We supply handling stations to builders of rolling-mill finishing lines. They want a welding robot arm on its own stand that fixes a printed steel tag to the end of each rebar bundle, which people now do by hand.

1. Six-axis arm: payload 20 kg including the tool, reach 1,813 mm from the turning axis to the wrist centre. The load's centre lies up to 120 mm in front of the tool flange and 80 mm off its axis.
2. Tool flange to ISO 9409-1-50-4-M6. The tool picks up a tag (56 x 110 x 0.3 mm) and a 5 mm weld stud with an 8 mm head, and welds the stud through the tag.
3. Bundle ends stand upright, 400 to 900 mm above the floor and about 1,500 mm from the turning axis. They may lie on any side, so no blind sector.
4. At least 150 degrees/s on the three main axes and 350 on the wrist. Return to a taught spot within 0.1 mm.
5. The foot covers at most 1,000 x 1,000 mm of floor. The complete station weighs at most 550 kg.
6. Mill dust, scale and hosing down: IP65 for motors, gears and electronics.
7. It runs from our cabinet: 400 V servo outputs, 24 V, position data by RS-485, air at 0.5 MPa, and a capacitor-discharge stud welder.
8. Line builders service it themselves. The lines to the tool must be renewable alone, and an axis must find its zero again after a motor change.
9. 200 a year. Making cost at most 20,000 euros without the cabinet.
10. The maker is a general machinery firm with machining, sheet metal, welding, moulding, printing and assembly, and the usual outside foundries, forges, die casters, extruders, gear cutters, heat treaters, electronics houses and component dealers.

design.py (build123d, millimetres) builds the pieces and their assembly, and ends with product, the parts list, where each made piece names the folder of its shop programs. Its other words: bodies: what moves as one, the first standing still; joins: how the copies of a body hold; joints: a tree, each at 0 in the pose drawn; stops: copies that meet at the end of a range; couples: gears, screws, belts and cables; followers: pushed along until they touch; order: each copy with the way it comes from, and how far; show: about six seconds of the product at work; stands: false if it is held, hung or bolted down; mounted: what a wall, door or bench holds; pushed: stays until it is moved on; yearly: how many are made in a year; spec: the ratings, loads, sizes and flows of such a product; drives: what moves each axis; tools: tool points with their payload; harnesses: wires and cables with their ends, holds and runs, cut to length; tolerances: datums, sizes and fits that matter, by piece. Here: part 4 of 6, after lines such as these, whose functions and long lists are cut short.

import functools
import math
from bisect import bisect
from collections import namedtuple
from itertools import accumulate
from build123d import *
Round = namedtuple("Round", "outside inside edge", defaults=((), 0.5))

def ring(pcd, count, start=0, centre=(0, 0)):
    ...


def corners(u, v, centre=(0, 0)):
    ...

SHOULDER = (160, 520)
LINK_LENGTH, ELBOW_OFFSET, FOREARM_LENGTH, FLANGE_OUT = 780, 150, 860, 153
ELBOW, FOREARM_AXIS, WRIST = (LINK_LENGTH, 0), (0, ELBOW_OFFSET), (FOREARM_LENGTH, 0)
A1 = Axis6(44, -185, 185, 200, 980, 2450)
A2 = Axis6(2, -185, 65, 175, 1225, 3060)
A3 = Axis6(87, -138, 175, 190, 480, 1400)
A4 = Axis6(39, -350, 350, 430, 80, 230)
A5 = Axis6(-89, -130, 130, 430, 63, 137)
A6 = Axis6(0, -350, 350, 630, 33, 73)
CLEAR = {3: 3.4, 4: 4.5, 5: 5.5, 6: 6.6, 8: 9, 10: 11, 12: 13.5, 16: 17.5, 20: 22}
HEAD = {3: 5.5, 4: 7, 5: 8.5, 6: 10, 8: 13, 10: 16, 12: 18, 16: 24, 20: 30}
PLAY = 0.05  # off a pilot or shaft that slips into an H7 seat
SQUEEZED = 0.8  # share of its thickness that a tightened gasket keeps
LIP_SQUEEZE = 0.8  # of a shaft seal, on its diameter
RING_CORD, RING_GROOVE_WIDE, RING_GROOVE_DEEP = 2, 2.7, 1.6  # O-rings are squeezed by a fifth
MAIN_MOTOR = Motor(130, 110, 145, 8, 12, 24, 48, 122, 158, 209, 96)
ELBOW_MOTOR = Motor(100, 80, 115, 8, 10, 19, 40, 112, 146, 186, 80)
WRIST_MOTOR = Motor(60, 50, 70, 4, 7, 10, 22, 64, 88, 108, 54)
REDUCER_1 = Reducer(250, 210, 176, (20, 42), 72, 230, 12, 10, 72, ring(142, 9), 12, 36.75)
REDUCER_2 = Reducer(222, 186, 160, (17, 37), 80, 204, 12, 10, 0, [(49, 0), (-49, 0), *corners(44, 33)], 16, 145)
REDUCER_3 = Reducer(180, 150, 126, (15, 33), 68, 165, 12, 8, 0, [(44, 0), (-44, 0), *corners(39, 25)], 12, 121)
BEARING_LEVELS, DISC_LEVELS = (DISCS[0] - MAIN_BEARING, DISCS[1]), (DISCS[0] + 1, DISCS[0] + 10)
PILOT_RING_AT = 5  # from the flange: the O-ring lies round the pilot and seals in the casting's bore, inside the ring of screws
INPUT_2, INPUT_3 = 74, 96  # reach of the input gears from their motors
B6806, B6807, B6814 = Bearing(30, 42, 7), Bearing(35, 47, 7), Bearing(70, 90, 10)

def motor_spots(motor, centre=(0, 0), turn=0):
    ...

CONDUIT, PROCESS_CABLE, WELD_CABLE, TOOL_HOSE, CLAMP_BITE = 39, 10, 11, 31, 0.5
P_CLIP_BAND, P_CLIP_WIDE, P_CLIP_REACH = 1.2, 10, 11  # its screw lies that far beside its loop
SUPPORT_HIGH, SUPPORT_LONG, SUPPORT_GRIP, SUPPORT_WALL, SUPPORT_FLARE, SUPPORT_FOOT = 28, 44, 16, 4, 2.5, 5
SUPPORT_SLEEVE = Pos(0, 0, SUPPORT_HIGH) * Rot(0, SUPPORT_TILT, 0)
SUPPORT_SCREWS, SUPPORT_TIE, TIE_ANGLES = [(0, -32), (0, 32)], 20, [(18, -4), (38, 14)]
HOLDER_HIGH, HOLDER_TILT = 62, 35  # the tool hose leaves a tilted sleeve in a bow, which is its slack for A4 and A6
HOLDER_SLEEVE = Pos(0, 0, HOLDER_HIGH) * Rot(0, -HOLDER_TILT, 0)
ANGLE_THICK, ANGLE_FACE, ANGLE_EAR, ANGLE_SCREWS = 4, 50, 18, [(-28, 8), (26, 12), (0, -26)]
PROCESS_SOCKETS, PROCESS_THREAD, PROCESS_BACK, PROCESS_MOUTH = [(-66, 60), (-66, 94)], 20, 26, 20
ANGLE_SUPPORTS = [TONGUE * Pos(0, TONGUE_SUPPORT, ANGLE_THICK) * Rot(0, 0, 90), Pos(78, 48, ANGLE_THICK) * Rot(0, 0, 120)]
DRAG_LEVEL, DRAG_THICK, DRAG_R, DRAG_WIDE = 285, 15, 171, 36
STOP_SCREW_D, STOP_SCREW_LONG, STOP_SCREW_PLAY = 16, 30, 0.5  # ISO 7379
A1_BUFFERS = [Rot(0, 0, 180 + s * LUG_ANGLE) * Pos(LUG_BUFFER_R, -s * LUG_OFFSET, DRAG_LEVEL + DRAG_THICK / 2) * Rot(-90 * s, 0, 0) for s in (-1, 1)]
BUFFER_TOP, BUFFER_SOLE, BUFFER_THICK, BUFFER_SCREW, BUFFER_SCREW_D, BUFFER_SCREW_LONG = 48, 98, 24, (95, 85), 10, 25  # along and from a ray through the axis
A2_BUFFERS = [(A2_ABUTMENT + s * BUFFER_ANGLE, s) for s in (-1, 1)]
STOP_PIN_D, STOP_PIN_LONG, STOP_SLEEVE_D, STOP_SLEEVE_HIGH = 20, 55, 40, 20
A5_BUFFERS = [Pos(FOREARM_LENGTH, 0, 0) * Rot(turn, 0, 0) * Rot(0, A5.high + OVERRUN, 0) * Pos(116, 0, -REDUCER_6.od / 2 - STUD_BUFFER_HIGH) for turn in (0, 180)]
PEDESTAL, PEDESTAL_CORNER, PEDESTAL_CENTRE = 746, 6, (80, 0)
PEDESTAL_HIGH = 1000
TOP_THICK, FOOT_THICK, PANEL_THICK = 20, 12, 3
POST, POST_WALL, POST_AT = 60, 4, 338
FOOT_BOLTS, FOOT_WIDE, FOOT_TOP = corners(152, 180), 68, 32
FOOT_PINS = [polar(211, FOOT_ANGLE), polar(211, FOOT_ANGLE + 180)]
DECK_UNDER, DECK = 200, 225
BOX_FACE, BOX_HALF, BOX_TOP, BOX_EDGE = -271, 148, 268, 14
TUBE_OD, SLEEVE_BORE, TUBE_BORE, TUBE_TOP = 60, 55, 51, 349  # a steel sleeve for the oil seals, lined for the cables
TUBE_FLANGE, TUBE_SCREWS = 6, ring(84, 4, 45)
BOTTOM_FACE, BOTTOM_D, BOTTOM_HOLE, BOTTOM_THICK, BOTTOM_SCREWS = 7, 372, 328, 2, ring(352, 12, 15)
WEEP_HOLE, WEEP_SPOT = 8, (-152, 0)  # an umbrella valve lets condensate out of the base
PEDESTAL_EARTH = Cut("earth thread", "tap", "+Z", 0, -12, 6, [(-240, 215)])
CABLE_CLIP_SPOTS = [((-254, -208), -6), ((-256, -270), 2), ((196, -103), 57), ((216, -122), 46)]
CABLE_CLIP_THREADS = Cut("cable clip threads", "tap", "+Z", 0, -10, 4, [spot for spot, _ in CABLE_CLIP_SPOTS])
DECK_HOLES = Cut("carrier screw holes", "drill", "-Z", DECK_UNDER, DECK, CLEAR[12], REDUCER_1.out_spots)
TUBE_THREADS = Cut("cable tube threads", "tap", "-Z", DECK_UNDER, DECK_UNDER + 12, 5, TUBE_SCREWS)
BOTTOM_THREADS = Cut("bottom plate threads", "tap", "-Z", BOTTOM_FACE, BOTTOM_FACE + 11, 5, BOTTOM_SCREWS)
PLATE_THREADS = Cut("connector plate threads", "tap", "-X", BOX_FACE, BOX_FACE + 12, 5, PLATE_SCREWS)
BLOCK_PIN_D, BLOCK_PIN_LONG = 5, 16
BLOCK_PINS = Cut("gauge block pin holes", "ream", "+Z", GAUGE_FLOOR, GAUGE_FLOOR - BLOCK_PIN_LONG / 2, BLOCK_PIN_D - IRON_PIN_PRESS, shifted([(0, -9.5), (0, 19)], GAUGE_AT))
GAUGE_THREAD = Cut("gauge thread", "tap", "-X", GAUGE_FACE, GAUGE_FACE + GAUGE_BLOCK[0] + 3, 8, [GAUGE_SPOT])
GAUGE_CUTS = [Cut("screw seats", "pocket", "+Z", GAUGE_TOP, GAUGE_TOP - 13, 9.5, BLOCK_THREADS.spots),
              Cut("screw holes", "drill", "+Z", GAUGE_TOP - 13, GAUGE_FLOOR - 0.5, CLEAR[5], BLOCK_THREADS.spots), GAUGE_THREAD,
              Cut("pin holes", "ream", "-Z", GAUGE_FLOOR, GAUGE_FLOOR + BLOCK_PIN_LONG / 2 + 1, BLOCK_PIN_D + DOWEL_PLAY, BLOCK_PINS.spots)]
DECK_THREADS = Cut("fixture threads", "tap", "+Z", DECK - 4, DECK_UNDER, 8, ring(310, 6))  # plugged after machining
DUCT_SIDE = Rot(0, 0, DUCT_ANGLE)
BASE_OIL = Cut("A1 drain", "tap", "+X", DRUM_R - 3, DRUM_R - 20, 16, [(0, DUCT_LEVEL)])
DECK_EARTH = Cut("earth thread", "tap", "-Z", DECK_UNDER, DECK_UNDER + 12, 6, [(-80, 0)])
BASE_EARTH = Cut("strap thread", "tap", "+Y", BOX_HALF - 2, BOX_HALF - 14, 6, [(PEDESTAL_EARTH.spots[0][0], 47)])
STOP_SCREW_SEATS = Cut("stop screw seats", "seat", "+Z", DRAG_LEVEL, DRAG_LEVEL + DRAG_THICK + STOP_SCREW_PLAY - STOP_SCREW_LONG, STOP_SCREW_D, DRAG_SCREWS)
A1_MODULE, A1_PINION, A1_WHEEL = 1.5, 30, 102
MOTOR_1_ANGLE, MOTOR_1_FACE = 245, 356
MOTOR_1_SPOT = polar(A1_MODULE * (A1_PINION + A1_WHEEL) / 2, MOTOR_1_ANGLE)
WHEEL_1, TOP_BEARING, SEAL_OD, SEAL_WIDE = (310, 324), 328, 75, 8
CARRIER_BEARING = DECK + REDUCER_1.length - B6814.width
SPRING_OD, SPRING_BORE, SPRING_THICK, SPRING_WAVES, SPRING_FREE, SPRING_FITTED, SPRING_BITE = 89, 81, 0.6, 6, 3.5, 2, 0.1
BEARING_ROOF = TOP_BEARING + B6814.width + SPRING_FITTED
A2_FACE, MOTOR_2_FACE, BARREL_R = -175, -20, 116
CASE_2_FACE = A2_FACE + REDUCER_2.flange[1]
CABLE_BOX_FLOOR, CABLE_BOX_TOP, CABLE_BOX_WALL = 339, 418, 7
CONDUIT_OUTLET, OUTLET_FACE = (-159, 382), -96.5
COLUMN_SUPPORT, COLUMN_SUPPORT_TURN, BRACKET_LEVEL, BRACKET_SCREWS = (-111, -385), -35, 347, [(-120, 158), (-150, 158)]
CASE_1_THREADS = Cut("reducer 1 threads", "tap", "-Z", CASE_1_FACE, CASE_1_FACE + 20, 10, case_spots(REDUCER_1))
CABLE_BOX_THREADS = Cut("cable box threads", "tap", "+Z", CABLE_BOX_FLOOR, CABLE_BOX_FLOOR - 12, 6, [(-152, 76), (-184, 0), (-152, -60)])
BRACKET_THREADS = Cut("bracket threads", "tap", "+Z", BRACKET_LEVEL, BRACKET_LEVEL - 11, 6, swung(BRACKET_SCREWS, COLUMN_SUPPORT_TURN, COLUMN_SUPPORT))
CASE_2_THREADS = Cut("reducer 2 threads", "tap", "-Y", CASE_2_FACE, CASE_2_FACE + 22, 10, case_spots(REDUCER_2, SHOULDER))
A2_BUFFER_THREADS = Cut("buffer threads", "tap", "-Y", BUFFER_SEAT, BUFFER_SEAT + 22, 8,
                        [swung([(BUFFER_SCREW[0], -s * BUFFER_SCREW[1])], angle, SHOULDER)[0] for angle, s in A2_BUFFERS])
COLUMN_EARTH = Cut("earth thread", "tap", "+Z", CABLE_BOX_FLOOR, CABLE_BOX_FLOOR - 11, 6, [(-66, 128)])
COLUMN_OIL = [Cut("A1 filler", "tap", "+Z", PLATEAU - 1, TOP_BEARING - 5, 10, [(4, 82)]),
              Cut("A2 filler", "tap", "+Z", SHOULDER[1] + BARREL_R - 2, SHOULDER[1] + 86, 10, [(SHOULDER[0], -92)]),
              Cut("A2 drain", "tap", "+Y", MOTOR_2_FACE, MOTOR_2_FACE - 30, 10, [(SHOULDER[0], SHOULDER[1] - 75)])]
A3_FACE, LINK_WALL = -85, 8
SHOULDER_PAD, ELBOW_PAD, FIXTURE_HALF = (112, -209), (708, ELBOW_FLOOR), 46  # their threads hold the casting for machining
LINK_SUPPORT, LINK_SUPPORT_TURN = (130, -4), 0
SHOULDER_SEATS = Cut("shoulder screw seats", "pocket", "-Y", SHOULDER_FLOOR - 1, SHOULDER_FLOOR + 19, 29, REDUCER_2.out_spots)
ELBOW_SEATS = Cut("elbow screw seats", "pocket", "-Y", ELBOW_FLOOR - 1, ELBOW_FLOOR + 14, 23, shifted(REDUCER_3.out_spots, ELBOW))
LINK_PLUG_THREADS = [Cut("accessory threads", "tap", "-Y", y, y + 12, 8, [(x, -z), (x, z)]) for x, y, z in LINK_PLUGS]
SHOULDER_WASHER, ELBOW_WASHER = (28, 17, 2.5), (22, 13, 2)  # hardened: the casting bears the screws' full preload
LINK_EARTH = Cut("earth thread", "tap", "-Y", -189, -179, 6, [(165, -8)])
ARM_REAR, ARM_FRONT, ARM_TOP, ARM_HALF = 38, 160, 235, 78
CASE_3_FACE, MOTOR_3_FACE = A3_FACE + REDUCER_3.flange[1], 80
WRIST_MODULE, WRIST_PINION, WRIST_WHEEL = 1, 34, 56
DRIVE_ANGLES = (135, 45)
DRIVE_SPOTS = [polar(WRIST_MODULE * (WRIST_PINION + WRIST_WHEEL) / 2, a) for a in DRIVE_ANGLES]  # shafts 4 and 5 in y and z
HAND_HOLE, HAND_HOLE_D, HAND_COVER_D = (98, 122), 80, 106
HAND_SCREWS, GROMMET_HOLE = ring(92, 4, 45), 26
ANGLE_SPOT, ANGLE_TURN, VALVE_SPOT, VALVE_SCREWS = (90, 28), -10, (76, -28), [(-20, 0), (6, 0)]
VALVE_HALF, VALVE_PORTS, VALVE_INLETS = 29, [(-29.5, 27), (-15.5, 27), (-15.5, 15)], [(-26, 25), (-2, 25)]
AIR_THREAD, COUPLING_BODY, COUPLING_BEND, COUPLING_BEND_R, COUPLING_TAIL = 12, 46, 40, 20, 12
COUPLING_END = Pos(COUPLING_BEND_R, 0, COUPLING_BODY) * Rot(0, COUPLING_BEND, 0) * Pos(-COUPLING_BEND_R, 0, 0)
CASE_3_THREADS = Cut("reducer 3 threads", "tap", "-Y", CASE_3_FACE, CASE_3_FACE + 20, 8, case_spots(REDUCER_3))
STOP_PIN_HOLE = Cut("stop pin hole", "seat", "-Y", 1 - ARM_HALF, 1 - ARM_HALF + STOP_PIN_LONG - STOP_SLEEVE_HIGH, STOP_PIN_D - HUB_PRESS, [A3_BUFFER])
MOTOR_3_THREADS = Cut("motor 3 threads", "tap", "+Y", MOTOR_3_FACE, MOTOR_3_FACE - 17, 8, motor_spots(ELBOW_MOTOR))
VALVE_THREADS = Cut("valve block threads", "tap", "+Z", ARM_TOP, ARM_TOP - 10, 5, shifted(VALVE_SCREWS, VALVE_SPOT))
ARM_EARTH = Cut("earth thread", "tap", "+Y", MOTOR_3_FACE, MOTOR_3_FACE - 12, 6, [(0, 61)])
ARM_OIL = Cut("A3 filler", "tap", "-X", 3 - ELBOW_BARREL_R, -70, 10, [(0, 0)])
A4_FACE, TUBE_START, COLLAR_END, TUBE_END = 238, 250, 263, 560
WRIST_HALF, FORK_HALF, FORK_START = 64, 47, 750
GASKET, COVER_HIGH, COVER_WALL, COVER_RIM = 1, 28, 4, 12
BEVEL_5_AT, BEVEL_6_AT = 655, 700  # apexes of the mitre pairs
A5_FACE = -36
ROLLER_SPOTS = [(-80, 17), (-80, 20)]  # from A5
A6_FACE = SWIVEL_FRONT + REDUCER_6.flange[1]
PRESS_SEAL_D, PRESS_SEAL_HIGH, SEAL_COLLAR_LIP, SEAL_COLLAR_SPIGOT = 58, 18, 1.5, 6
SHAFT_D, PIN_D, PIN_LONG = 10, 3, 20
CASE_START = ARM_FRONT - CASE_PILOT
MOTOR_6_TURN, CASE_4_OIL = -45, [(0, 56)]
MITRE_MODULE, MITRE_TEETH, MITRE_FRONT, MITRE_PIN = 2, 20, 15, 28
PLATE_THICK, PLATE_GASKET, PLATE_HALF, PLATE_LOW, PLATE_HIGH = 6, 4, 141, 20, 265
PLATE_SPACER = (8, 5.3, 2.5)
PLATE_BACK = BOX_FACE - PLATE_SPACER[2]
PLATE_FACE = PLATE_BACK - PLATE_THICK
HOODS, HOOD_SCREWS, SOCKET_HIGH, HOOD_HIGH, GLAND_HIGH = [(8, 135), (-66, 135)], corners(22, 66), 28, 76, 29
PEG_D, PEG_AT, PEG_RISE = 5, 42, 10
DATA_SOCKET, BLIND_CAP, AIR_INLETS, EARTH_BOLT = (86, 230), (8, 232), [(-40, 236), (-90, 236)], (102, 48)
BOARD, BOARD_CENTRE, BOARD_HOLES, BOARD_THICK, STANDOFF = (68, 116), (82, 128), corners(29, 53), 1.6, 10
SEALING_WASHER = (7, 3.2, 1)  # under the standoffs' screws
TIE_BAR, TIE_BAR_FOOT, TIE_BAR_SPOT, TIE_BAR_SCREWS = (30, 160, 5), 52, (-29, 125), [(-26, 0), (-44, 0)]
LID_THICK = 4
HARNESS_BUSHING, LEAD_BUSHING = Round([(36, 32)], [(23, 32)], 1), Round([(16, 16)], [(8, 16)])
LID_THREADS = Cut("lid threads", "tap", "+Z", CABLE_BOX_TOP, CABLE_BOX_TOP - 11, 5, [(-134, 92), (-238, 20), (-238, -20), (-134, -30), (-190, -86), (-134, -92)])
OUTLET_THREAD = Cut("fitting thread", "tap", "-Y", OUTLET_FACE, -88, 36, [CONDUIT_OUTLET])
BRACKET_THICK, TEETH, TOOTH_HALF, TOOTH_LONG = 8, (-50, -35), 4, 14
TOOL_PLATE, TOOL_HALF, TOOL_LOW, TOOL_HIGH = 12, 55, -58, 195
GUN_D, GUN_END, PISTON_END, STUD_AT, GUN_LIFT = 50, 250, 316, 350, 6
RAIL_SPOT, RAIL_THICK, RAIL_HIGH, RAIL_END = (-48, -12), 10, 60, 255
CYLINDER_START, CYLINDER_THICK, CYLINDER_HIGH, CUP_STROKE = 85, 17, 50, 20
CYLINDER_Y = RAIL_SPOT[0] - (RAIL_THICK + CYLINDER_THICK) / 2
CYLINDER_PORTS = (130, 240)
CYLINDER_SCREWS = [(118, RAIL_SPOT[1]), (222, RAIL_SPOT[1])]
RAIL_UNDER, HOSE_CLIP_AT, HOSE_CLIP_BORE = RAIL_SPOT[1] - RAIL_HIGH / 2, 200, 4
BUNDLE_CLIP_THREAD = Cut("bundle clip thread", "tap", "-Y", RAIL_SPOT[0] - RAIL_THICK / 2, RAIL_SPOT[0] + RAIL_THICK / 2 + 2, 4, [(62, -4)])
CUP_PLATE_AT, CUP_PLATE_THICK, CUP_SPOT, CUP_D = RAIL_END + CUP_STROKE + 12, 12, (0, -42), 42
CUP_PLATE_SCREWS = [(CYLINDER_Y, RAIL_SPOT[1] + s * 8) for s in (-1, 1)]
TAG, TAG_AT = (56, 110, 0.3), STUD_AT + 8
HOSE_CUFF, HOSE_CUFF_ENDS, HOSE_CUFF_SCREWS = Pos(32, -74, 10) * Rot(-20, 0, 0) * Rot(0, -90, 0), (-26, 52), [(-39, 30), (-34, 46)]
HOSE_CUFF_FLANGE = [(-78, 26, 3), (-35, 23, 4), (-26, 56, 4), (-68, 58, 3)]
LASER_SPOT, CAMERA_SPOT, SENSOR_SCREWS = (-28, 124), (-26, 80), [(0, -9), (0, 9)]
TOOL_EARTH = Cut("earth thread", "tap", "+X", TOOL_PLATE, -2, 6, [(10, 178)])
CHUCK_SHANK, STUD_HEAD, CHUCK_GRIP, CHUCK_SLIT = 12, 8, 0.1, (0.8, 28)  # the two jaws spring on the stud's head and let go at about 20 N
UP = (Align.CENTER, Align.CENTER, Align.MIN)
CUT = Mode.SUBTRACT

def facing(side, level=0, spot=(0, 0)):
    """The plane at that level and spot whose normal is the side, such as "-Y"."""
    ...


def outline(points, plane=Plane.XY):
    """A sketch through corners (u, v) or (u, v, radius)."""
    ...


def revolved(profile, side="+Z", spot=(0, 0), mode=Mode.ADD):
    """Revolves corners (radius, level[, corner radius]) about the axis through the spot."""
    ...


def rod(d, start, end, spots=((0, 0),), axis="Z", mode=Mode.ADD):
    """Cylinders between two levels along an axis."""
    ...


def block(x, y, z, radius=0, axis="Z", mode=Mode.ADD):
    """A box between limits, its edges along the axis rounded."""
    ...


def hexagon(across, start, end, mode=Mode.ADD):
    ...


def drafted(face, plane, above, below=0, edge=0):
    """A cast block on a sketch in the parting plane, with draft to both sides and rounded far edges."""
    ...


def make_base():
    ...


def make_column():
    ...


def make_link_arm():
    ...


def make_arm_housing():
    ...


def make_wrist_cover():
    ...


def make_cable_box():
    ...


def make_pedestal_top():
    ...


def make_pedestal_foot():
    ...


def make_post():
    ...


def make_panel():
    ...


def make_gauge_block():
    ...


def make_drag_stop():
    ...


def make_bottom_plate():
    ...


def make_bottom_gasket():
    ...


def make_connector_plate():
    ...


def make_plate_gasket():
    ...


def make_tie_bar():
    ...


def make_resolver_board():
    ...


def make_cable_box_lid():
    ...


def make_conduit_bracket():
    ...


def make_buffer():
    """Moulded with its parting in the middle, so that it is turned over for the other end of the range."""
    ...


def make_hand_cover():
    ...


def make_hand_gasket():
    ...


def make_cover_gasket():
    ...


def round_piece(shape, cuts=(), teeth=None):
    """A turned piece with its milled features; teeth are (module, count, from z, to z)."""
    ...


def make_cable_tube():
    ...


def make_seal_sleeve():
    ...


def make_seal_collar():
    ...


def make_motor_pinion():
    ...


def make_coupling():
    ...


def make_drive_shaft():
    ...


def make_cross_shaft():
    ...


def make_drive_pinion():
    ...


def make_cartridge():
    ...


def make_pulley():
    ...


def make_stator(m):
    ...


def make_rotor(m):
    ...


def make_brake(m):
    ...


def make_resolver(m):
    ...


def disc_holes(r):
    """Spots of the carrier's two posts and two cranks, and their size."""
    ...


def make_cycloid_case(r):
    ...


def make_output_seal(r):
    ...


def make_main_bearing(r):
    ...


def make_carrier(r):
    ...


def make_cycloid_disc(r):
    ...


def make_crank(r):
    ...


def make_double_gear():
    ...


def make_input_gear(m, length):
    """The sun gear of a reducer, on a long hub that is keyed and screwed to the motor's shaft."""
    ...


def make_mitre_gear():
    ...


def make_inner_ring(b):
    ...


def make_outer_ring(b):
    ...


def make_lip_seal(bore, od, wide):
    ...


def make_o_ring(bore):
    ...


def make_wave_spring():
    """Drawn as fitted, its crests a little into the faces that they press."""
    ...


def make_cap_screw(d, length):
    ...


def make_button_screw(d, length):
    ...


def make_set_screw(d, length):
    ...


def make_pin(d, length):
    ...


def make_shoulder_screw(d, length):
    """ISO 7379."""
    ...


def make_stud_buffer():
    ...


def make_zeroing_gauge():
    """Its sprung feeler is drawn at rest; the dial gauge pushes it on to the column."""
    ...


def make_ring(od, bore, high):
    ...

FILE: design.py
@functools.cache
def make_screw_plug(d, head, high, length):
    with BuildPart() as plug:
        revolved([(0, -length), (d / 2, -length), (d / 2, 0), (head / 2, 0), (head / 2, high, high / 3), (0, high)])
        hexagon(d / 2, high - 3, high, CUT)
    return plug.part


# ---------------------------------------------------------------- bought: connectors and fittings

def make_panel_socket():
    with BuildPart() as socket:
        block((-35, 35), (-73, 73), (0, 5), 5)
        block((-31, 31), (-56, 56), (5, SOCKET_HIGH), 6)
        block((-19, 19), (-47, 47), (-PLATE_THICK - 6, SOCKET_HIGH + 12), 3)  # contact insert
        rod(PEG_D, -36, 36, [(s * PEG_AT, SOCKET_HIGH - PEG_RISE) for s in (-1, 1)], "X")
        rod(CLEAR[4], 0, 5, HOOD_SCREWS, mode=CUT)
    return socket.part


def make_hood():
    with BuildPart() as hood:
        add(drafted(outline([(*p, 6) for p in corners(33, 55.5)]), Plane.XY, HOOD_HIGH, edge=3))
        rod(PEG_D, -36, 36, [(s * PEG_AT, PEG_RISE) for s in (-1, 1)], "X")
        block((-19, 19), (-47, 47), (0, HOOD_HIGH - 10), 3, mode=CUT)
        rod(32, 0, HOOD_HIGH, mode=CUT)
    return hood.part


def make_locking_clip():
    """A spring stirrup that hooks over the pegs of housing and hood."""
    with BuildPart() as clip:
        block((-35, 35), (PEG_AT - 5, 60), (-PEG_RISE - 6, PEG_RISE + 6), 3, "X")
        block((-33.5, 33.5), (0, 57), (-20, 20), mode=CUT)
        block((-28, 28), (58, 68), (PEG_RISE - 6, PEG_RISE + 10), 4, "X")
        for z in (-PEG_RISE, PEG_RISE):
            block((-40, 40), (0, PEG_AT + PEG_D / 2), (z - PEG_D / 2, z + PEG_D / 2), 2, "X", CUT)
    return clip.part


def make_nut(d, across, high):
    with BuildPart() as nut:
        hexagon(across, 0, high)
        rod(d, 0, high, mode=CUT)
    return nut.part


def make_gland():
    with BuildPart() as gland:
        revolved([(0, -9), (16, -9), (16, 0), (19, 0), (19, 14), (21, 14), (21, GLAND_HIGH, 7), (0, GLAND_HIGH)])
        hexagon(40, 0, 7)
        rod(20, -9, GLAND_HIGH - 8, mode=CUT)  # up to the membrane that the cable pierces
        rod(20, GLAND_HIGH - 4, GLAND_HIGH, mode=CUT)
    return gland.part


def make_process_socket():
    """Its cable enters by a gland at the back."""
    with BuildPart() as socket:
        rod(18, -PROCESS_BACK, 0)
        rod(PROCESS_THREAD, -12, 0)
        hexagon(25, 0, 4)
        rod(23, 4, PROCESS_MOUTH)
    return socket.part


def make_weep_valve():
    r = WEEP_HOLE / 2
    with BuildPart() as valve:
        revolved([(0, -1.5), (r + 1, -1.5), (r + 4, -0.4), (r + 4, 0), (r, 0), (r, BOTTOM_THICK), (r + 0.8, BOTTOM_THICK), (r - 0.5, BOTTOM_THICK + 1.5), (0, BOTTOM_THICK + 1.5)])
        rod(3, 0, BOTTOM_THICK + 2, ring(WEEP_HOLE, 3), mode=CUT)  # flutes down to the skirt
    return valve.part


def make_conduit_fitting():
    return round_piece(Round([(OUTLET_THREAD.d, 9), (CONDUIT + 6, 24)], [(31, 10), (CONDUIT, 24)]))


def make_data_socket():
    with BuildPart() as socket:
        rod(16, -PLATE_THICK - 6, 14)
        hexagon(26, 0, 4)
    return socket.part


def make_data_plug():
    with BuildPart() as plug:
        revolved([(8, 4), (15, 4), (15, 22, 2), (13, 22), (13, 52, 8), (0, 52), (0, 14), (8, 14)])
        rod(20, 0, 36, [(0, 38)], "Y")
    return plug.part


def make_air_inlet():
    with BuildPart() as inlet:
        rod(12, -PLATE_THICK - 12, 16)
        hexagon(17, 0, 6)
        rod(15, 16, 19)
        rod(4, -PLATE_THICK - 12, 19, mode=CUT)
    return inlet.part


def make_grommet():
    hole, bore = GROMMET_HOLE / 2, (LEAD_BUSHING.outside[0][0] - LIP_SQUEEZE) / 2
    with BuildPart() as grommet:
        revolved([(bore, -1.5), (hole + 1, -1.5), (hole + 1, 0), (hole, 0), (hole, LID_THICK), (hole + 3, LID_THICK), (hole + 3, 7, 2), (bore, 7)])
    return grommet.part


def make_press_seal():
    """Two screws draw its split plates together, and the rubber between them swells against the collar and the harness's bushing."""
    with BuildPart() as seal:
        rod(PRESS_SEAL_D + PLAY, 0, PRESS_SEAL_HIGH)
        rod(HEAD[4], PRESS_SEAL_HIGH, PRESS_SEAL_HIGH + 4, ring(47, 2, 45))
        rod(HARNESS_BUSHING.outside[0][0] - CLAMP_BITE, 0, PRESS_SEAL_HIGH, mode=CUT)
    return seal.part


def trumpet(bore, start, end, place):
    """A sleeve along the place's x, whose bore grips about 0 and opens to both ends."""
    r, axis = (bore - CLAMP_BITE) / 2, Axis.X.located(place)
    revolve(place * outline([(start, 0), (start, r + SUPPORT_WALL), (end, r + SUPPORT_WALL), (end, 0)]), axis)
    revolve(place * outline([(start, 0), (start, r + SUPPORT_FLARE), (-SUPPORT_GRIP / 2, r), (SUPPORT_GRIP / 2, r), (end, r + SUPPORT_FLARE), (end, 0)]), axis, mode=CUT)


def support_foot():
    reach = SUPPORT_SCREWS[1][1] + 7
    block((-SUPPORT_GRIP / 2, SUPPORT_GRIP / 2), (-reach, reach), (0, SUPPORT_FOOT), 6)
    rod(CLEAR[5], 0, SUPPORT_FOOT, SUPPORT_SCREWS, mode=CUT)


def make_conduit_support():
    """Its sleeve dips toward x; the sleeve's hinge, catch and toothed joint are left off."""
    with BuildPart() as support:
        support_foot()
        block((-SUPPORT_GRIP / 2, SUPPORT_GRIP / 2), (-20, 20), (0, SUPPORT_HIGH))
        trumpet(CONDUIT, -SUPPORT_LONG / 2, SUPPORT_LONG / 2, SUPPORT_SLEEVE)
    return support.part


def make_hose_holder():
    with BuildPart() as holder:
        support_foot()
        extrude(outline([(-20, 0), (20, 0), (14, HOLDER_HIGH - 8), (-14, HOLDER_HIGH - 8)], Plane.YZ), 5, both=True)
        trumpet(TOOL_HOSE, -SUPPORT_LONG / 2, SUPPORT_LONG / 2, HOLDER_SLEEVE)
    return holder.part


def make_hose_cuff():
    with BuildPart() as cuff:
        extrude(outline(HOSE_CUFF_FLANGE, facing("+X", TOOL_PLATE)), SUPPORT_FOOT)
        trumpet(TOOL_HOSE, *HOSE_CUFF_ENDS, HOSE_CUFF)
        block((TOOL_PLATE, RAIL_END), (BUNDLE_CLIP_THREAD.top - 0.2, RAIL_SPOT[0]), (RAIL_UNDER, RAIL_UNDER + RAIL_HIGH + 0.2), mode=CUT)  # clears the rail's edge
        rod(CLEAR[5], TOOL_PLATE, TOOL_PLATE + SUPPORT_FOOT, HOSE_CUFF_SCREWS, "X", CUT)
    return cuff.part


def make_p_clip(bore):
    """Its loop lies along y, and its two tabs on one another."""
    r, half = bore / 2 + P_CLIP_BAND, P_CLIP_WIDE / 2
    with BuildPart() as clip:
        rod(2 * r, -half, half, [(0, r)], "Y")
        block((-P_CLIP_REACH - half, 0), (-half, half), (0, 2 * P_CLIP_BAND))
        rod(bore, -half, half, [(0, r)], "Y", CUT)
        rod(CLEAR[4], 0, 2 * P_CLIP_BAND, [(-P_CLIP_REACH, 0)], mode=CUT)
    return clip.part


def make_valve_block():
    with BuildPart() as valves:
        block((-VALVE_HALF, VALVE_HALF), (-36, 8), (0, 10), 2)
        for y in (-36, -22):
            block((-VALVE_HALF, VALVE_HALF), (y, y + 13), (10, 34), 2, "Y")
        block((VALVE_HALF - 14, VALVE_HALF), (-42, 12), (0, 41), 4, "X")  # inlet plate
        rod(11, -VALVE_HALF - 12, -VALVE_HALF, VALVE_PORTS, "X")
        rod(AIR_THREAD, VALVE_HALF - 10, VALVE_HALF, VALVE_INLETS, "X", CUT)
        rod(CLEAR[5], 0, 10, VALVE_SCREWS, mode=CUT)
    return valves.part


def make_air_coupling():
    """A quick coupling with its sliding sleeve, and the bent hose tail that is plugged into it."""
    with BuildPart() as coupling:
        revolved([(0, -8), (AIR_THREAD / 2, -8), (AIR_THREAD / 2, 0), (8.5, 0), (8.5, 11), (11, 11, 1), (11, 19), (10, 21), (10, 27), (11, 29), (11, 37, 1.5),
                  (6, 37), (6, COUPLING_BODY), (0, COUPLING_BODY)])
        hexagon(19, 0, 9)
        hexagon(14, 39, COUPLING_BODY)
        revolve(Face(Wire.make_circle(5)).moved(Pos(0, 0, COUPLING_BODY)), Axis((COUPLING_BEND_R, 0, COUPLING_BODY), (0, 1, 0)), COUPLING_BEND)
        with Locations(COUPLING_END):
            Cylinder(7, COUPLING_TAIL, align=UP)
    return coupling.part


# ---------------------------------------------------------------- bought: tool

def make_gun():
    start, r = TOOL_PLATE + 10, (GUN_D - PLAY) / 2
    with BuildPart() as gun:
        revolved([(0, start), (r, start, 1), (r, GUN_END - 14, 3), (17, GUN_END, 2), (10, GUN_END), (10, 170), (15, 170), (15, 160 - GUN_LIFT), (0, 160 - GUN_LIFT)])
        block((-12, 12), (20, 46), (112, 142), 4, "X")  # weld cable terminal
    return gun.part


def make_gun_piston():
    with BuildPart() as piston:
        rod(29.9, 160, 170)
        rod(20 - PLAY, 170, PISTON_END - 14)
        rod(20, PISTON_END - 14, PISTON_END)
        rod(12, PISTON_END - CHUCK_SHANK - 1, PISTON_END, mode=CUT)
    return piston.part


def cylinder_rods():
    return [(CYLINDER_Y, RAIL_SPOT[1] + s * 16) for s in (-1, 1)]


def make_cylinder():
    y, z = (CYLINDER_Y - CYLINDER_THICK / 2, CYLINDER_Y + CYLINDER_THICK / 2), (RAIL_SPOT[1] - CYLINDER_HIGH / 2, RAIL_SPOT[1] + CYLINDER_HIGH / 2)
    with BuildPart() as cylinder:
        block((CYLINDER_START, RAIL_END), y, z, 2, "X")
        rod(12, 160 - CUP_STROKE, 168, cylinder_rods(), "X", CUT)
        rod(6 + PLAY, 168, RAIL_END, cylinder_rods(), "X", CUT)
        rod(CLEAR[5], *y, CYLINDER_SCREWS, "Y", CUT)
        rod(5, y[0], y[0] + 2, [(x, RAIL_SPOT[1] + s * 12) for x in (100, 145, 180, 200) for s in (-1, 1)], "Y", CUT)
        for x in CYLINDER_PORTS:  # elbow fittings
            block((x, x + 12), (CYLINDER_Y - 5, CYLINDER_Y + 5), (z[0] - 14, z[0]), 3)
    return cylinder.part


def make_cylinder_slide():
    y, z = CYLINDER_THICK / 2, CYLINDER_HIGH / 2
    with BuildPart() as slide:
        block((RAIL_END + CUP_STROKE, CUP_PLATE_AT), (CYLINDER_Y - y, CYLINDER_Y + y), (RAIL_SPOT[1] - z, RAIL_SPOT[1] + z), 2, "X")
        rod(6, 168, CUP_PLATE_AT, cylinder_rods(), "X")
        rod(12 - PLAY, 160, 168, cylinder_rods(), "X")
        rod(5, CUP_PLATE_AT - 10, CUP_PLATE_AT, CUP_PLATE_SCREWS, "X", CUT)
    return slide.part


def make_suction_cup():
    reach, r = TAG_AT - CUP_PLATE_AT - CUP_PLATE_THICK, CUP_D / 2
    with BuildPart() as cup:
        revolved([(1, -CUP_PLATE_THICK - 7), (4, -CUP_PLATE_THICK - 7), (4, 0), (8, 0), (8, reach - 34), (r - 2, reach - 34, 2), (r, reach - 26, 2), (r - 4, reach - 20, 2),
                  (r, reach - 14, 2), (r - 4, reach - 8, 2), (r, reach), (r - 2, reach), (r - 7, reach - 8), (1, reach - 10)])
    return cup.part


def make_sensor(wide, high, long, lens):
    with BuildPart() as sensor:
        block((-wide / 2, wide / 2), (-high / 2, high / 2), (0, long), 3)
        rod(wide - 5, long, long + lens)
        rod(wide - 10, long + lens - 2, long + lens, mode=CUT)
        rod(4, 0, 10, SENSOR_SCREWS, mode=CUT)
    return sensor.part


def make_stud():
    with BuildPart() as stud:
        revolved([(0, -2), (STUD_HEAD / 2, -2), (STUD_HEAD / 2, TAG_AT - STUD_AT), (2.5, TAG_AT - STUD_AT), (2.5, 19), (0.4, 19.3), (0.4, 20), (0, 20)])
    return stud.part


def make_tag():
    wide, high, thick = TAG
    with BuildPart() as tag:
        block((-wide / 2, wide / 2), (12 - high, 12), (0, thick), 5)
        rod(CLEAR[5], 0, thick, [(0, 0), (0, 24 - high)], mode=CUT)
    return tag.part


# ---------------------------------------------------------------- the links' frames in the working pose

BASE = Pos(0, 0, PEDESTAL_HIGH) * Rot(0, 0, 90)
COLUMN = BASE * Rot(0, 0, -A1.pose)
LINK = COLUMN * Pos(SHOULDER[0], 0, SHOULDER[1]) * Rot(0, A2.pose, 0)
ARM = LINK * Pos(LINK_LENGTH, 0, 0) * Rot(0, A3.pose, 0)
NOSE = ARM * Pos(0, 0, ELBOW_OFFSET)
FOREARM = NOSE * Rot(A4.pose, 0, 0)
SWIVEL = FOREARM * Pos(FOREARM_LENGTH, 0, 0) * Rot(0, A5.pose, 0)
FLANGE = SWIVEL * Pos(FLANGE_OUT, 0, 0) * Rot(A6.pose, 0, 0)
FLOOR = BASE * Pos(*PEDESTAL_CENTRE, -PEDESTAL_HIGH)


def on(frame, side, level, spot=(0, 0), turn=0):
    """A place in a link's frame, its z toward the side."""
    return frame * facing(side, level, spot).location * Rot(0, 0, turn)


def each(place, spots, piece, lift=0):
    return [place * Pos(*spot, lift) * piece for spot in spots]


def screwed(frame, cut, screw, grip=0):
    """A screw in each hole of a feature, through a piece as thick as the grip."""
    return [on(frame, cut.side, cut.top, spot) * Pos(0, 0, grip) * screw for spot in cut.spots]


def lifted(place, z):
    return place * Pos(0, 0, z)


def pilot_ring(place, r):
    return lifted(place, r.flange[1] + PILOT_RING_AT) * make_o_ring(r.pilot - 2 * RING_GROOVE_DEEP)


def cross_pin(place, z):
    return on(place, "+X", -PIN_LONG / 2, (0, z)) * make_pin(PIN_D, PIN_LONG)


GEAR_1_AT, GEAR_2_AT, GEAR_3_AT = on(COLUMN, "+Z", DECK), on(COLUMN, "+Y", A2_FACE, SHOULDER), on(ARM, "+Y", A3_FACE)
OUT_1_AT, OUT_2_AT, OUT_3_AT = on(BASE, "+Z", DECK), on(LINK, "+Y", A2_FACE), on(LINK, "+Y", A3_FACE, ELBOW)
GEAR_4_AT, GEAR_5_AT, GEAR_6_AT = on(NOSE, "-X", A4_FACE), on(FOREARM, "-Y", A5_FACE, WRIST), on(SWIVEL, "-X", A6_FACE)
OUT_4_AT, OUT_5_AT, OUT_6_AT = on(FOREARM, "-X", A4_FACE), on(SWIVEL, "-Y", A5_FACE), on(FLANGE, "-X", A6_FACE - FLANGE_OUT)
MOTORS = [on(COLUMN, "+Z", MOTOR_1_FACE, MOTOR_1_SPOT, MOTOR_1_ANGLE - 180), on(COLUMN, "+Y", MOTOR_2_FACE, SHOULDER, 90), on(ARM, "+Y", MOTOR_3_FACE, turn=-90),
          *[on(NOSE, "-X", ARM_REAR, spot, turn) for spot, turn in zip(DRIVE_SPOTS, (180, -90))], on(NOSE, "-X", ARM_FRONT, turn=MOTOR_6_TURN)]
DOUBLE_GEAR_AT = COLUMN * Rot(0, 0, MOTOR_1_ANGLE + 180 / A1_WHEEL)
# Gear 4 and pinion 5 are turned so that a tooth meets a gap.
WHEEL_4_TURN, WHEEL_5_TURN = (a + (a + 180) * WRIST_PINION / WRIST_WHEEL + 180 / WRIST_WHEEL for a in DRIVE_ANGLES)
DRIVES = [on(NOSE, "+X", 0, spot, turn) for spot, turn in zip(DRIVE_SPOTS, (0, (WHEEL_5_TURN - A4.pose) * WRIST_WHEEL / WRIST_PINION))]
WAVE_4_AT, SHAFTS_AT, GEAR_CASE_AT = on(NOSE, "+X", 0, turn=WHEEL_4_TURN), on(FOREARM, "+X", 0), on(NOSE, "+X", CASE_START)
HALF_TOOTH = 180 / MITRE_TEETH
CARTRIDGES = [on(FOREARM, "-Y", 0, (BEVEL_5_AT, 0)), on(FOREARM, "+Y", 0, (BEVEL_6_AT, 0)), on(FOREARM, "+Y", 0, WRIST), on(SWIVEL, "+X", 0)]
CROSS_SHAFTS = [place * Rot(0, 0, turn) for place, turn in zip(CARTRIDGES, (HALF_TOOTH, HALF_TOOTH, HALF_TOOTH + A5.pose, 0))]
COVERS = [on(FOREARM, "-Y", -WRIST_HALF, WRIST), on(FOREARM, "+Y", WRIST_HALF, WRIST)]
CABLE_CLIPS = [on(BASE, "+Z", 0, spot, heading - 90) * Pos(P_CLIP_REACH, 0) for spot, heading in CABLE_CLIP_SPOTS]
HOSE_CLIP = on(FLANGE, "-Z", RAIL_UNDER, (HOSE_CLIP_AT, RAIL_SPOT[0]))
BUNDLE_CLIP = on(FLANGE, "-Y", BUNDLE_CLIP_THREAD.top, BUNDLE_CLIP_THREAD.spots[0], 195) * Pos(P_CLIP_REACH, 0)
BRACKET_AT, ANGLE_AT = on(COLUMN, "+Z", BRACKET_LEVEL, COLUMN_SUPPORT, COLUMN_SUPPORT_TURN), on(ARM, "+Z", ARM_TOP, ANGLE_SPOT, ANGLE_TURN)
# Three supports for the conduit, and the tool hose's holder
SUPPORTS = [lifted(BRACKET_AT, BRACKET_THICK), on(LINK, "-Y", SHOULDER_PAD[1], LINK_SUPPORT, LINK_SUPPORT_TURN), *[ANGLE_AT * place for place in ANGLE_SUPPORTS]]
BUFFERS = [on(COLUMN, "-Y", CASE_2_FACE - BUFFER_THICK / 2, SHOULDER, angle) * Rot(90 + 90 * s, 0, 0) for angle, s in A2_BUFFERS]
STUD_BUFFERS = [*[COLUMN * place for place in A1_BUFFERS], *[FOREARM * place for place in A5_BUFFERS]]
PRESS_SEAL_AT = lifted(COLUMN, MOTOR_1_FACE - SEAL_COLLAR_SPIGOT + SEAL_COLLAR_LIP)
SOCKETS = [on(BASE, "-X", PLATE_FACE, spot) for spot in HOODS]
BOARD_AT, TIE_BAR_AT = on(BASE, "+X", PLATE_BACK + STANDOFF, BOARD_CENTRE), on(BASE, "+X", PLATE_BACK, TIE_BAR_SPOT, 90)
HAND_COVER_AT, VALVES_AT = on(ARM, "+Y", MOTOR_3_FACE + SQUEEZED * GASKET, HAND_HOLE), on(ARM, "+Z", ARM_TOP, VALVE_SPOT)
HARNESS_BUSHING_AT, LEAD_BUSHING_AT = lifted(PRESS_SEAL_AT, PRESS_SEAL_HIGH + 2 - HARNESS_BUSHING.outside[0][1]), lifted(HAND_COVER_AT, -2)
CONTROL_SOCKET, WELD_SOCKET = (on(ANGLE_AT, "+Y", ANGLE_FACE, spot) for spot in PROCESS_SOCKETS)
AIR_COUPLINGS = [on(VALVES_AT, "+X", VALVE_HALF, spot, -40) for spot in VALVE_INLETS]
ROLLERS = [place * Pos(*spot) for place, spot in zip(COVERS, ROLLER_SPOTS)]
TOOL = on(FLANGE, "+X", 0)

BONDS = [(LINK, LINK_EARTH), (ARM, ARM_EARTH), (FLANGE, TOOL_EARTH), (COLUMN, COLUMN_EARTH), (BASE, DECK_EARTH), (BASE, BASE_EARTH), (BASE, PEDESTAL_EARTH)]
FLIP = Rot(180, 0, 0)

if __name__ == "__main__":
    post, panel, cover, gasket = make_post(), make_panel(), make_wrist_cover(), make_cover_gasket()
    coupling, drive_shaft, drive_pinion = make_coupling(), make_drive_shaft(), make_drive_pinion()
    cartridge, cross_shaft, mitre_gear, pulley = make_cartridge(), make_cross_shaft(), make_mitre_gear(), make_pulley()
    socket, hood, gland, inlet = make_panel_socket(), make_hood(), make_gland(), make_air_inlet()
    main_motor, wrist_motor = ([make(m) for make in (make_stator, make_rotor, make_brake, make_resolver)] for m in (MAIN_MOTOR, WRIST_MOTOR))
    cap, oil_plug = make_cap_screw, make_screw_plug(10, 15, 3, 8)
    assembly = Compound(children=[
        FLOOR * make_pedestal_foot(),  # Pedestal foot-1
        *each(FLOOR, corners(POST_AT, POST_AT), post, FOOT_THICK),  # Post
        *[on(FLOOR * Rot(0, 0, 180 + 90 * k), "-Y", -POST_AT - 19, (0, FOOT_THICK)) * panel for k in range(4)],  # Panel
        BASE * make_pedestal_top(),  # Pedestal top-1
        *each(BASE, FOOT_PINS, make_pin(10, 30), -18),  # Locating pin
        BASE * make_base(),  # Base-1
        *each(BASE, FOOT_BOLTS, make_ring(37, 21, 3), FOOT_TOP),  # Foot washer
        *each(BASE, FOOT_BOLTS, cap(20, 55), FOOT_TOP + 3),  # Foot bolt
        BASE * make_gauge_block(),  # Gauge block-1
        *screwed(BASE, BLOCK_PINS, make_pin(BLOCK_PIN_D, BLOCK_PIN_LONG), -BLOCK_PIN_LONG / 2),  # Gauge block pin
        *screwed(BASE, GAUGE_CUTS[1], cap(5, 50)),  # Gauge block screw
        *screwed(BASE, GAUGE_THREAD, make_zeroing_gauge()),  # Zeroing gauge
        *screwed(BASE, DECK_THREADS, make_set_screw(8, 8)),  # Deck plug
        on(BASE, "-Z", BOTTOM_FACE) * make_bottom_gasket(),  # Bottom gasket-1
        on(BASE, "-Z", BOTTOM_FACE - SQUEEZED * GASKET) * make_bottom_plate(),  # Bottom plate-1
        *screwed(BASE, BOTTOM_THREADS, make_button_screw(5, 12), SQUEEZED * GASKET + BOTTOM_THICK),  # Bottom screw
        on(BASE, "+Z", BOTTOM_FACE - SQUEEZED * GASKET - BOTTOM_THICK, WEEP_SPOT) * make_weep_valve(),  # Weep valve-1
        *screwed(BASE * DUCT_SIDE, BASE_OIL, make_set_screw(BASE_OIL.d, 12), -1),  # Drain plug
        lifted(BASE, DRAG_LEVEL) * make_drag_stop(),  # Drag stop-1
        *screwed(BASE, STOP_SCREW_SEATS, make_shoulder_screw(STOP_SCREW_D, STOP_SCREW_LONG), DRAG_THICK + STOP_SCREW_PLAY),  # Stop screw
        *[place * make_stud_buffer() for place in STUD_BUFFERS],  # Stud buffer

        *[place * make_p_clip(WELD_CABLE) for place in CABLE_CLIPS[::2]],  # Weld cable clip
        *[place * make_p_clip(PROCESS_CABLE) for place in (*CABLE_CLIPS[1::2], BUNDLE_CLIP)],  # Cable clip
        *screwed(BASE, CABLE_CLIP_THREADS, cap(4, 10), 2 * P_CLIP_BAND),  # Cable clip screw
        BASE * make_plate_gasket(),  # Plate gasket-1
        *screwed(BASE, PLATE_THREADS, make_ring(*PLATE_SPACER)),  # Plate spacer
        BASE * make_connector_plate(),  # Connector plate-1
        *screwed(BASE, PLATE_THREADS, make_button_screw(5, 16), BOX_FACE - PLATE_FACE),  # Plate screw
        *[place * socket for place in SOCKETS],  # Panel socket
        *[s for place in SOCKETS for s in each(place, HOOD_SCREWS, cap(4, 10), 5)],  # Socket screw
        *[lifted(place, SOCKET_HIGH) * hood for place in SOCKETS],  # Hood
        *[lifted(place, SOCKET_HIGH) * Rot(0, 0, turn) * make_locking_clip() for turn in (0, 180) for place in SOCKETS],  # Locking clip
        *[lifted(place, SOCKET_HIGH + HOOD_HIGH) * gland for place in SOCKETS],  # Gland
        on(BASE, "-X", PLATE_FACE, DATA_SOCKET) * make_data_socket(),  # Data socket-1
        on(BASE, "-X", PLATE_FACE, DATA_SOCKET) * make_data_plug(),  # Data plug-1
        on(BASE, "-X", PLATE_FACE, BLIND_CAP) * make_screw_plug(16, 28, 10, 10),  # Blind cap-1
        *[on(BASE, "-X", PLATE_FACE, spot) * inlet for spot in AIR_INLETS],  # Air inlet
        *[on(BASE, "+X", PLATE_BACK, spot) * make_nut(12, 15, 3) for spot in AIR_INLETS],  # Inlet nut
        *[on(BASE, "+X", PLATE_BACK, spot) * make_nut(16, 19, 3) for spot in (DATA_SOCKET, BLIND_CAP)],  # Socket nut
        on(BASE, "-X", PLATE_FACE, EARTH_BOLT) * make_ring(15, 8.4, 0.8),  # Earth lock washer-1
        on(BASE, "-X", PLATE_FACE - 0.8, EARTH_BOLT) * cap(8, 16),  # Earth bolt-1
        on(BASE, "+X", PLATE_BACK, EARTH_BOLT) * make_nut(8, 13, 6.8),  # Earth nut-1
        *each(BOARD_AT, BOARD_HOLES, make_nut(3, 5.5, STANDOFF), -STANDOFF),  # Standoff
        *each(BOARD_AT * FLIP, BOARD_HOLES, make_ring(*SEALING_WASHER), STANDOFF + PLATE_THICK),  # Sealing washer
        *each(BOARD_AT * FLIP, BOARD_HOLES, make_button_screw(3, 12), STANDOFF + PLATE_THICK + SEALING_WASHER[2]),  # Standoff screw
        BOARD_AT * make_resolver_board(),  # Resolver board-1
        *each(BOARD_AT, BOARD_HOLES, cap(3, 6), BOARD_THICK),  # Board screw
        TIE_BAR_AT * make_tie_bar(),  # Tie bar-1
        *each(TIE_BAR_AT, TIE_BAR_SCREWS, cap(4, 10), TIE_BAR[2]),  # Tie bar screw

        GEAR_1_AT * make_cycloid_case(REDUCER_1),  # A1 pin housing-1
        lifted(GEAR_1_AT, 6) * make_output_seal(REDUCER_1),  # A1 output seal-1
        *[lifted(GEAR_1_AT, z) * make_main_bearing(REDUCER_1) for z in BEARING_LEVELS],  # A1 main bearing
        OUT_1_AT * make_carrier(REDUCER_1),  # A1 carrier-1
        *[lifted(OUT_1_AT, z) * make_cycloid_disc(REDUCER_1) for z in DISC_LEVELS],  # A1 cycloid disc
        *each(OUT_1_AT, disc_holes(REDUCER_1)[0][1::2], make_crank(REDUCER_1)),  # A1 crank
        DOUBLE_GEAR_AT * make_double_gear(),  # A1 double gear-1
        lifted(COLUMN, CARRIER_BEARING) * make_inner_ring(B6814),  # Carrier bearing inner-1
        lifted(COLUMN, CARRIER_BEARING) * make_outer_ring(B6814),  # Carrier bearing outer-1
        lifted(COLUMN, TOP_BEARING) * make_inner_ring(B6814),  # Centre bearing inner-1
        lifted(COLUMN, TOP_BEARING) * make_outer_ring(B6814),  # Centre bearing outer-1
        lifted(COLUMN, BEARING_ROOF - SPRING_FITTED) * make_wave_spring(),  # Wave spring-1
        pilot_ring(GEAR_1_AT, REDUCER_1),  # A1 O-ring-1
        *screwed(COLUMN, CASE_1_THREADS, cap(10, 40), REDUCER_1.flange[1] - REDUCER_1.flange[0]),  # A1 case screw
        *screwed(BASE, DECK_HOLES, cap(12, 45)),  # A1 carrier screw
        lifted(OUT_1_AT, 1) * make_lip_seal(TUBE_OD, REDUCER_1.bore, SEAL_WIDE),  # Carrier seal-1
        lifted(BASE, DECK_UNDER) * make_seal_sleeve(),  # Seal sleeve-1
        lifted(BASE, DECK_UNDER - TUBE_FLANGE) * make_cable_tube(),  # Cable tube-1
        *screwed(BASE, TUBE_THREADS, cap(5, 16), TUBE_FLANGE),  # Cable tube screw
        lifted(COLUMN, BEARING_ROOF + SEAL_WIDE) * FLIP * make_lip_seal(TUBE_OD, SEAL_OD, SEAL_WIDE),  # Tube seal-1
        COLUMN * make_column(),  # Column-1
        lifted(PRESS_SEAL_AT, -SEAL_COLLAR_LIP) * make_seal_collar(),  # Seal collar-1
        PRESS_SEAL_AT * make_press_seal(),  # Press seal-1
        HARNESS_BUSHING_AT * round_piece(HARNESS_BUSHING),  # Harness bushing-1
        *[place * main_motor[0] for place in MOTORS[:2]],  # Main stator
        *[place * main_motor[1] for place in MOTORS[:2]],  # Main rotor
        *[place * main_motor[2] for place in MOTORS[:2]],  # Main brake
        *[place * main_motor[3] for place in MOTORS[:2]],  # Main resolver
        *[lifted(place, 0.8) * make_o_ring(MAIN_MOTOR.pilot + 2) for place in MOTORS[:2]],  # Main motor O-ring
        *[s for place in MOTORS[:2] for s in each(place, motor_spots(MAIN_MOTOR), cap(8, 25), MAIN_MOTOR.flange)],  # Main motor screw
        lifted(MOTORS[0], -MAIN_MOTOR.reach) * make_motor_pinion(),  # Motor pinion-1
        lifted(MOTORS[0], -MAIN_MOTOR.reach - 4) * make_ring(30, 8.4, 4),  # Pinion washer-1
        lifted(MOTORS[0], -MAIN_MOTOR.reach - 4) * FLIP * cap(8, 20),  # Pinion screw-1
        *[plug for cut in COLUMN_OIL for plug in screwed(COLUMN, cut, oil_plug)],  # Oil plug
        COLUMN * make_cable_box(),  # Cable box-1
        *screwed(COLUMN, CABLE_BOX_THREADS, cap(6, 16), 6),  # Cable box screw
        on(COLUMN, "-Y", OUTLET_FACE + 9, CONDUIT_OUTLET) * make_conduit_fitting(),  # Conduit fitting-1
        lifted(COLUMN, CABLE_BOX_TOP) * make_cable_box_lid(),  # Cable box lid-1
        *screwed(COLUMN, LID_THREADS, make_ring(10, 5.3, 0.6), LID_THICK),  # Lid washer
        *screwed(COLUMN, LID_THREADS, cap(5, 12), LID_THICK + 0.6),  # Lid screw
        BRACKET_AT * make_conduit_bracket(),  # Conduit bracket-1
        *screwed(COLUMN, BRACKET_THREADS, cap(6, 16), BRACKET_THICK),  # Bracket screw
        *[place * make_conduit_support() for place in SUPPORTS[:3]],  # Conduit support
        *[s for place in SUPPORTS for s in each(place, SUPPORT_SCREWS, make_ring(10, 5.3, 1), SUPPORT_FOOT)],  # Holder washer
        *each(TOOL, HOSE_CUFF_SCREWS, make_ring(10, 5.3, 1), TOOL_PLATE + SUPPORT_FOOT),  # Holder washer
        *[s for place in SUPPORTS for s in each(place, SUPPORT_SCREWS, cap(5, 14), SUPPORT_FOOT + 1)],  # Holder screw
        *each(TOOL, HOSE_CUFF_SCREWS, cap(5, 14), TOOL_PLATE + SUPPORT_FOOT + 1),  # Holder screw
        *[place * make_buffer() for place in BUFFERS],  # Buffer
        *screwed(COLUMN, A2_BUFFER_THREADS, make_shoulder_screw(BUFFER_SCREW_D, BUFFER_SCREW_LONG), BUFFER_SCREW_LONG),  # Buffer screw
        *screwed(ARM, STOP_PIN_HOLE, make_pin(STOP_PIN_D, STOP_PIN_LONG), STOP_SLEEVE_HIGH - STOP_PIN_LONG),  # Stop pin
        *screwed(ARM, STOP_PIN_HOLE, make_ring(STOP_SLEEVE_D, STOP_PIN_D - LIP_SQUEEZE, STOP_SLEEVE_HIGH)),  # Stop sleeve

        GEAR_2_AT * make_cycloid_case(REDUCER_2),  # A2 pin housing-1
        lifted(GEAR_2_AT, 6) * make_output_seal(REDUCER_2),  # A2 output seal-1
        *[lifted(GEAR_2_AT, z) * make_main_bearing(REDUCER_2) for z in BEARING_LEVELS],  # A2 main bearing
        OUT_2_AT * make_carrier(REDUCER_2),  # A2 carrier-1
        *[lifted(OUT_2_AT, z) * make_cycloid_disc(REDUCER_2) for z in DISC_LEVELS],  # A2 cycloid disc
        *each(OUT_2_AT, disc_holes(REDUCER_2)[0][1::2], make_crank(REDUCER_2)),  # A2 crank
        MOTORS[1] * make_input_gear(MAIN_MOTOR, INPUT_2),  # A2 input gear-1
        lifted(MOTORS[1], -INPUT_2) * FLIP * cap(8, 45),  # A2 input screw-1
        pilot_ring(GEAR_2_AT, REDUCER_2),  # A2 O-ring-1
        *screwed(COLUMN, CASE_2_THREADS, cap(10, 40), REDUCER_2.flange[1] - REDUCER_2.flange[0]),  # A2 case screw
        *[on(LINK, "-Y", SHOULDER_SEATS.floor, spot) * make_ring(*SHOULDER_WASHER) for spot in SHOULDER_SEATS.spots],  # A2 carrier washer
        *[on(LINK, "-Y", SHOULDER_SEATS.floor - SHOULDER_WASHER[2], spot) * cap(16, 45) for spot in SHOULDER_SEATS.spots],  # A2 carrier screw
        LINK * make_link_arm(),  # Link arm-1
        *[s for cut in LINK_PLUG_THREADS for s in screwed(LINK, cut, make_button_screw(8, 8))],  # Blanking screw

        GEAR_3_AT * make_cycloid_case(REDUCER_3),  # A3 pin housing-1
        lifted(GEAR_3_AT, 6) * make_output_seal(REDUCER_3),  # A3 output seal-1
        *[lifted(GEAR_3_AT, z) * make_main_bearing(REDUCER_3) for z in BEARING_LEVELS],  # A3 main bearing
        OUT_3_AT * make_carrier(REDUCER_3),  # A3 carrier-1
        *[lifted(OUT_3_AT, z) * make_cycloid_disc(REDUCER_3) for z in DISC_LEVELS],  # A3 cycloid disc
        *each(OUT_3_AT, disc_holes(REDUCER_3)[0][1::2], make_crank(REDUCER_3)),  # A3 crank
        MOTORS[2] * make_input_gear(ELBOW_MOTOR, INPUT_3),  # A3 input gear-1
        lifted(MOTORS[2], -INPUT_3) * FLIP * cap(8, 75),  # A3 input screw-1
        pilot_ring(GEAR_3_AT, REDUCER_3),  # A3 O-ring-1
        *screwed(ARM, CASE_3_THREADS, cap(8, 35), REDUCER_3.flange[1] - REDUCER_3.flange[0]),  # A3 case screw
        *[on(LINK, "-Y", ELBOW_SEATS.floor, spot) * make_ring(*ELBOW_WASHER) for spot in ELBOW_SEATS.spots],  # A3 carrier washer
        *[on(LINK, "-Y", ELBOW_SEATS.floor - ELBOW_WASHER[2], spot) * cap(12, 35) for spot in ELBOW_SEATS.spots],  # A3 carrier screw
        ARM * make_arm_housing(),  # Arm housing-1
        MOTORS[2] * make_stator(ELBOW_MOTOR),  # Elbow stator-1
        MOTORS[2] * make_rotor(ELBOW_MOTOR),  # Elbow rotor-1
        MOTORS[2] * make_brake(ELBOW_MOTOR),  # Elbow brake-1
        MOTORS[2] * make_resolver(ELBOW_MOTOR),  # Elbow resolver-1
        lifted(MOTORS[2], 0.8) * make_o_ring(ELBOW_MOTOR.pilot + 2),  # Elbow motor O-ring-1
        *screwed(ARM, MOTOR_3_THREADS, cap(8, 25), ELBOW_MOTOR.flange),  # Elbow motor screw
        *screwed(ARM, ARM_OIL, oil_plug),  # Oil plug
        on(ARM, "+Y", MOTOR_3_FACE, HAND_HOLE) * make_hand_gasket(),  # Hand gasket-1
        HAND_COVER_AT * make_hand_cover(),  # Hand cover-1
        HAND_COVER_AT * make_grommet(),  # Grommet-1
        LEAD_BUSHING_AT * round_piece(LEAD_BUSHING),  # Lead bushing-1
        *each(HAND_COVER_AT, HAND_SCREWS, make_button_screw(4, 12), LID_THICK),  # Hand cover screw
        VALVES_AT * make_valve_block(),  # Valve block-1
        *screwed(ARM, VALVE_THREADS, cap(5, 18), 10),  # Valve screw
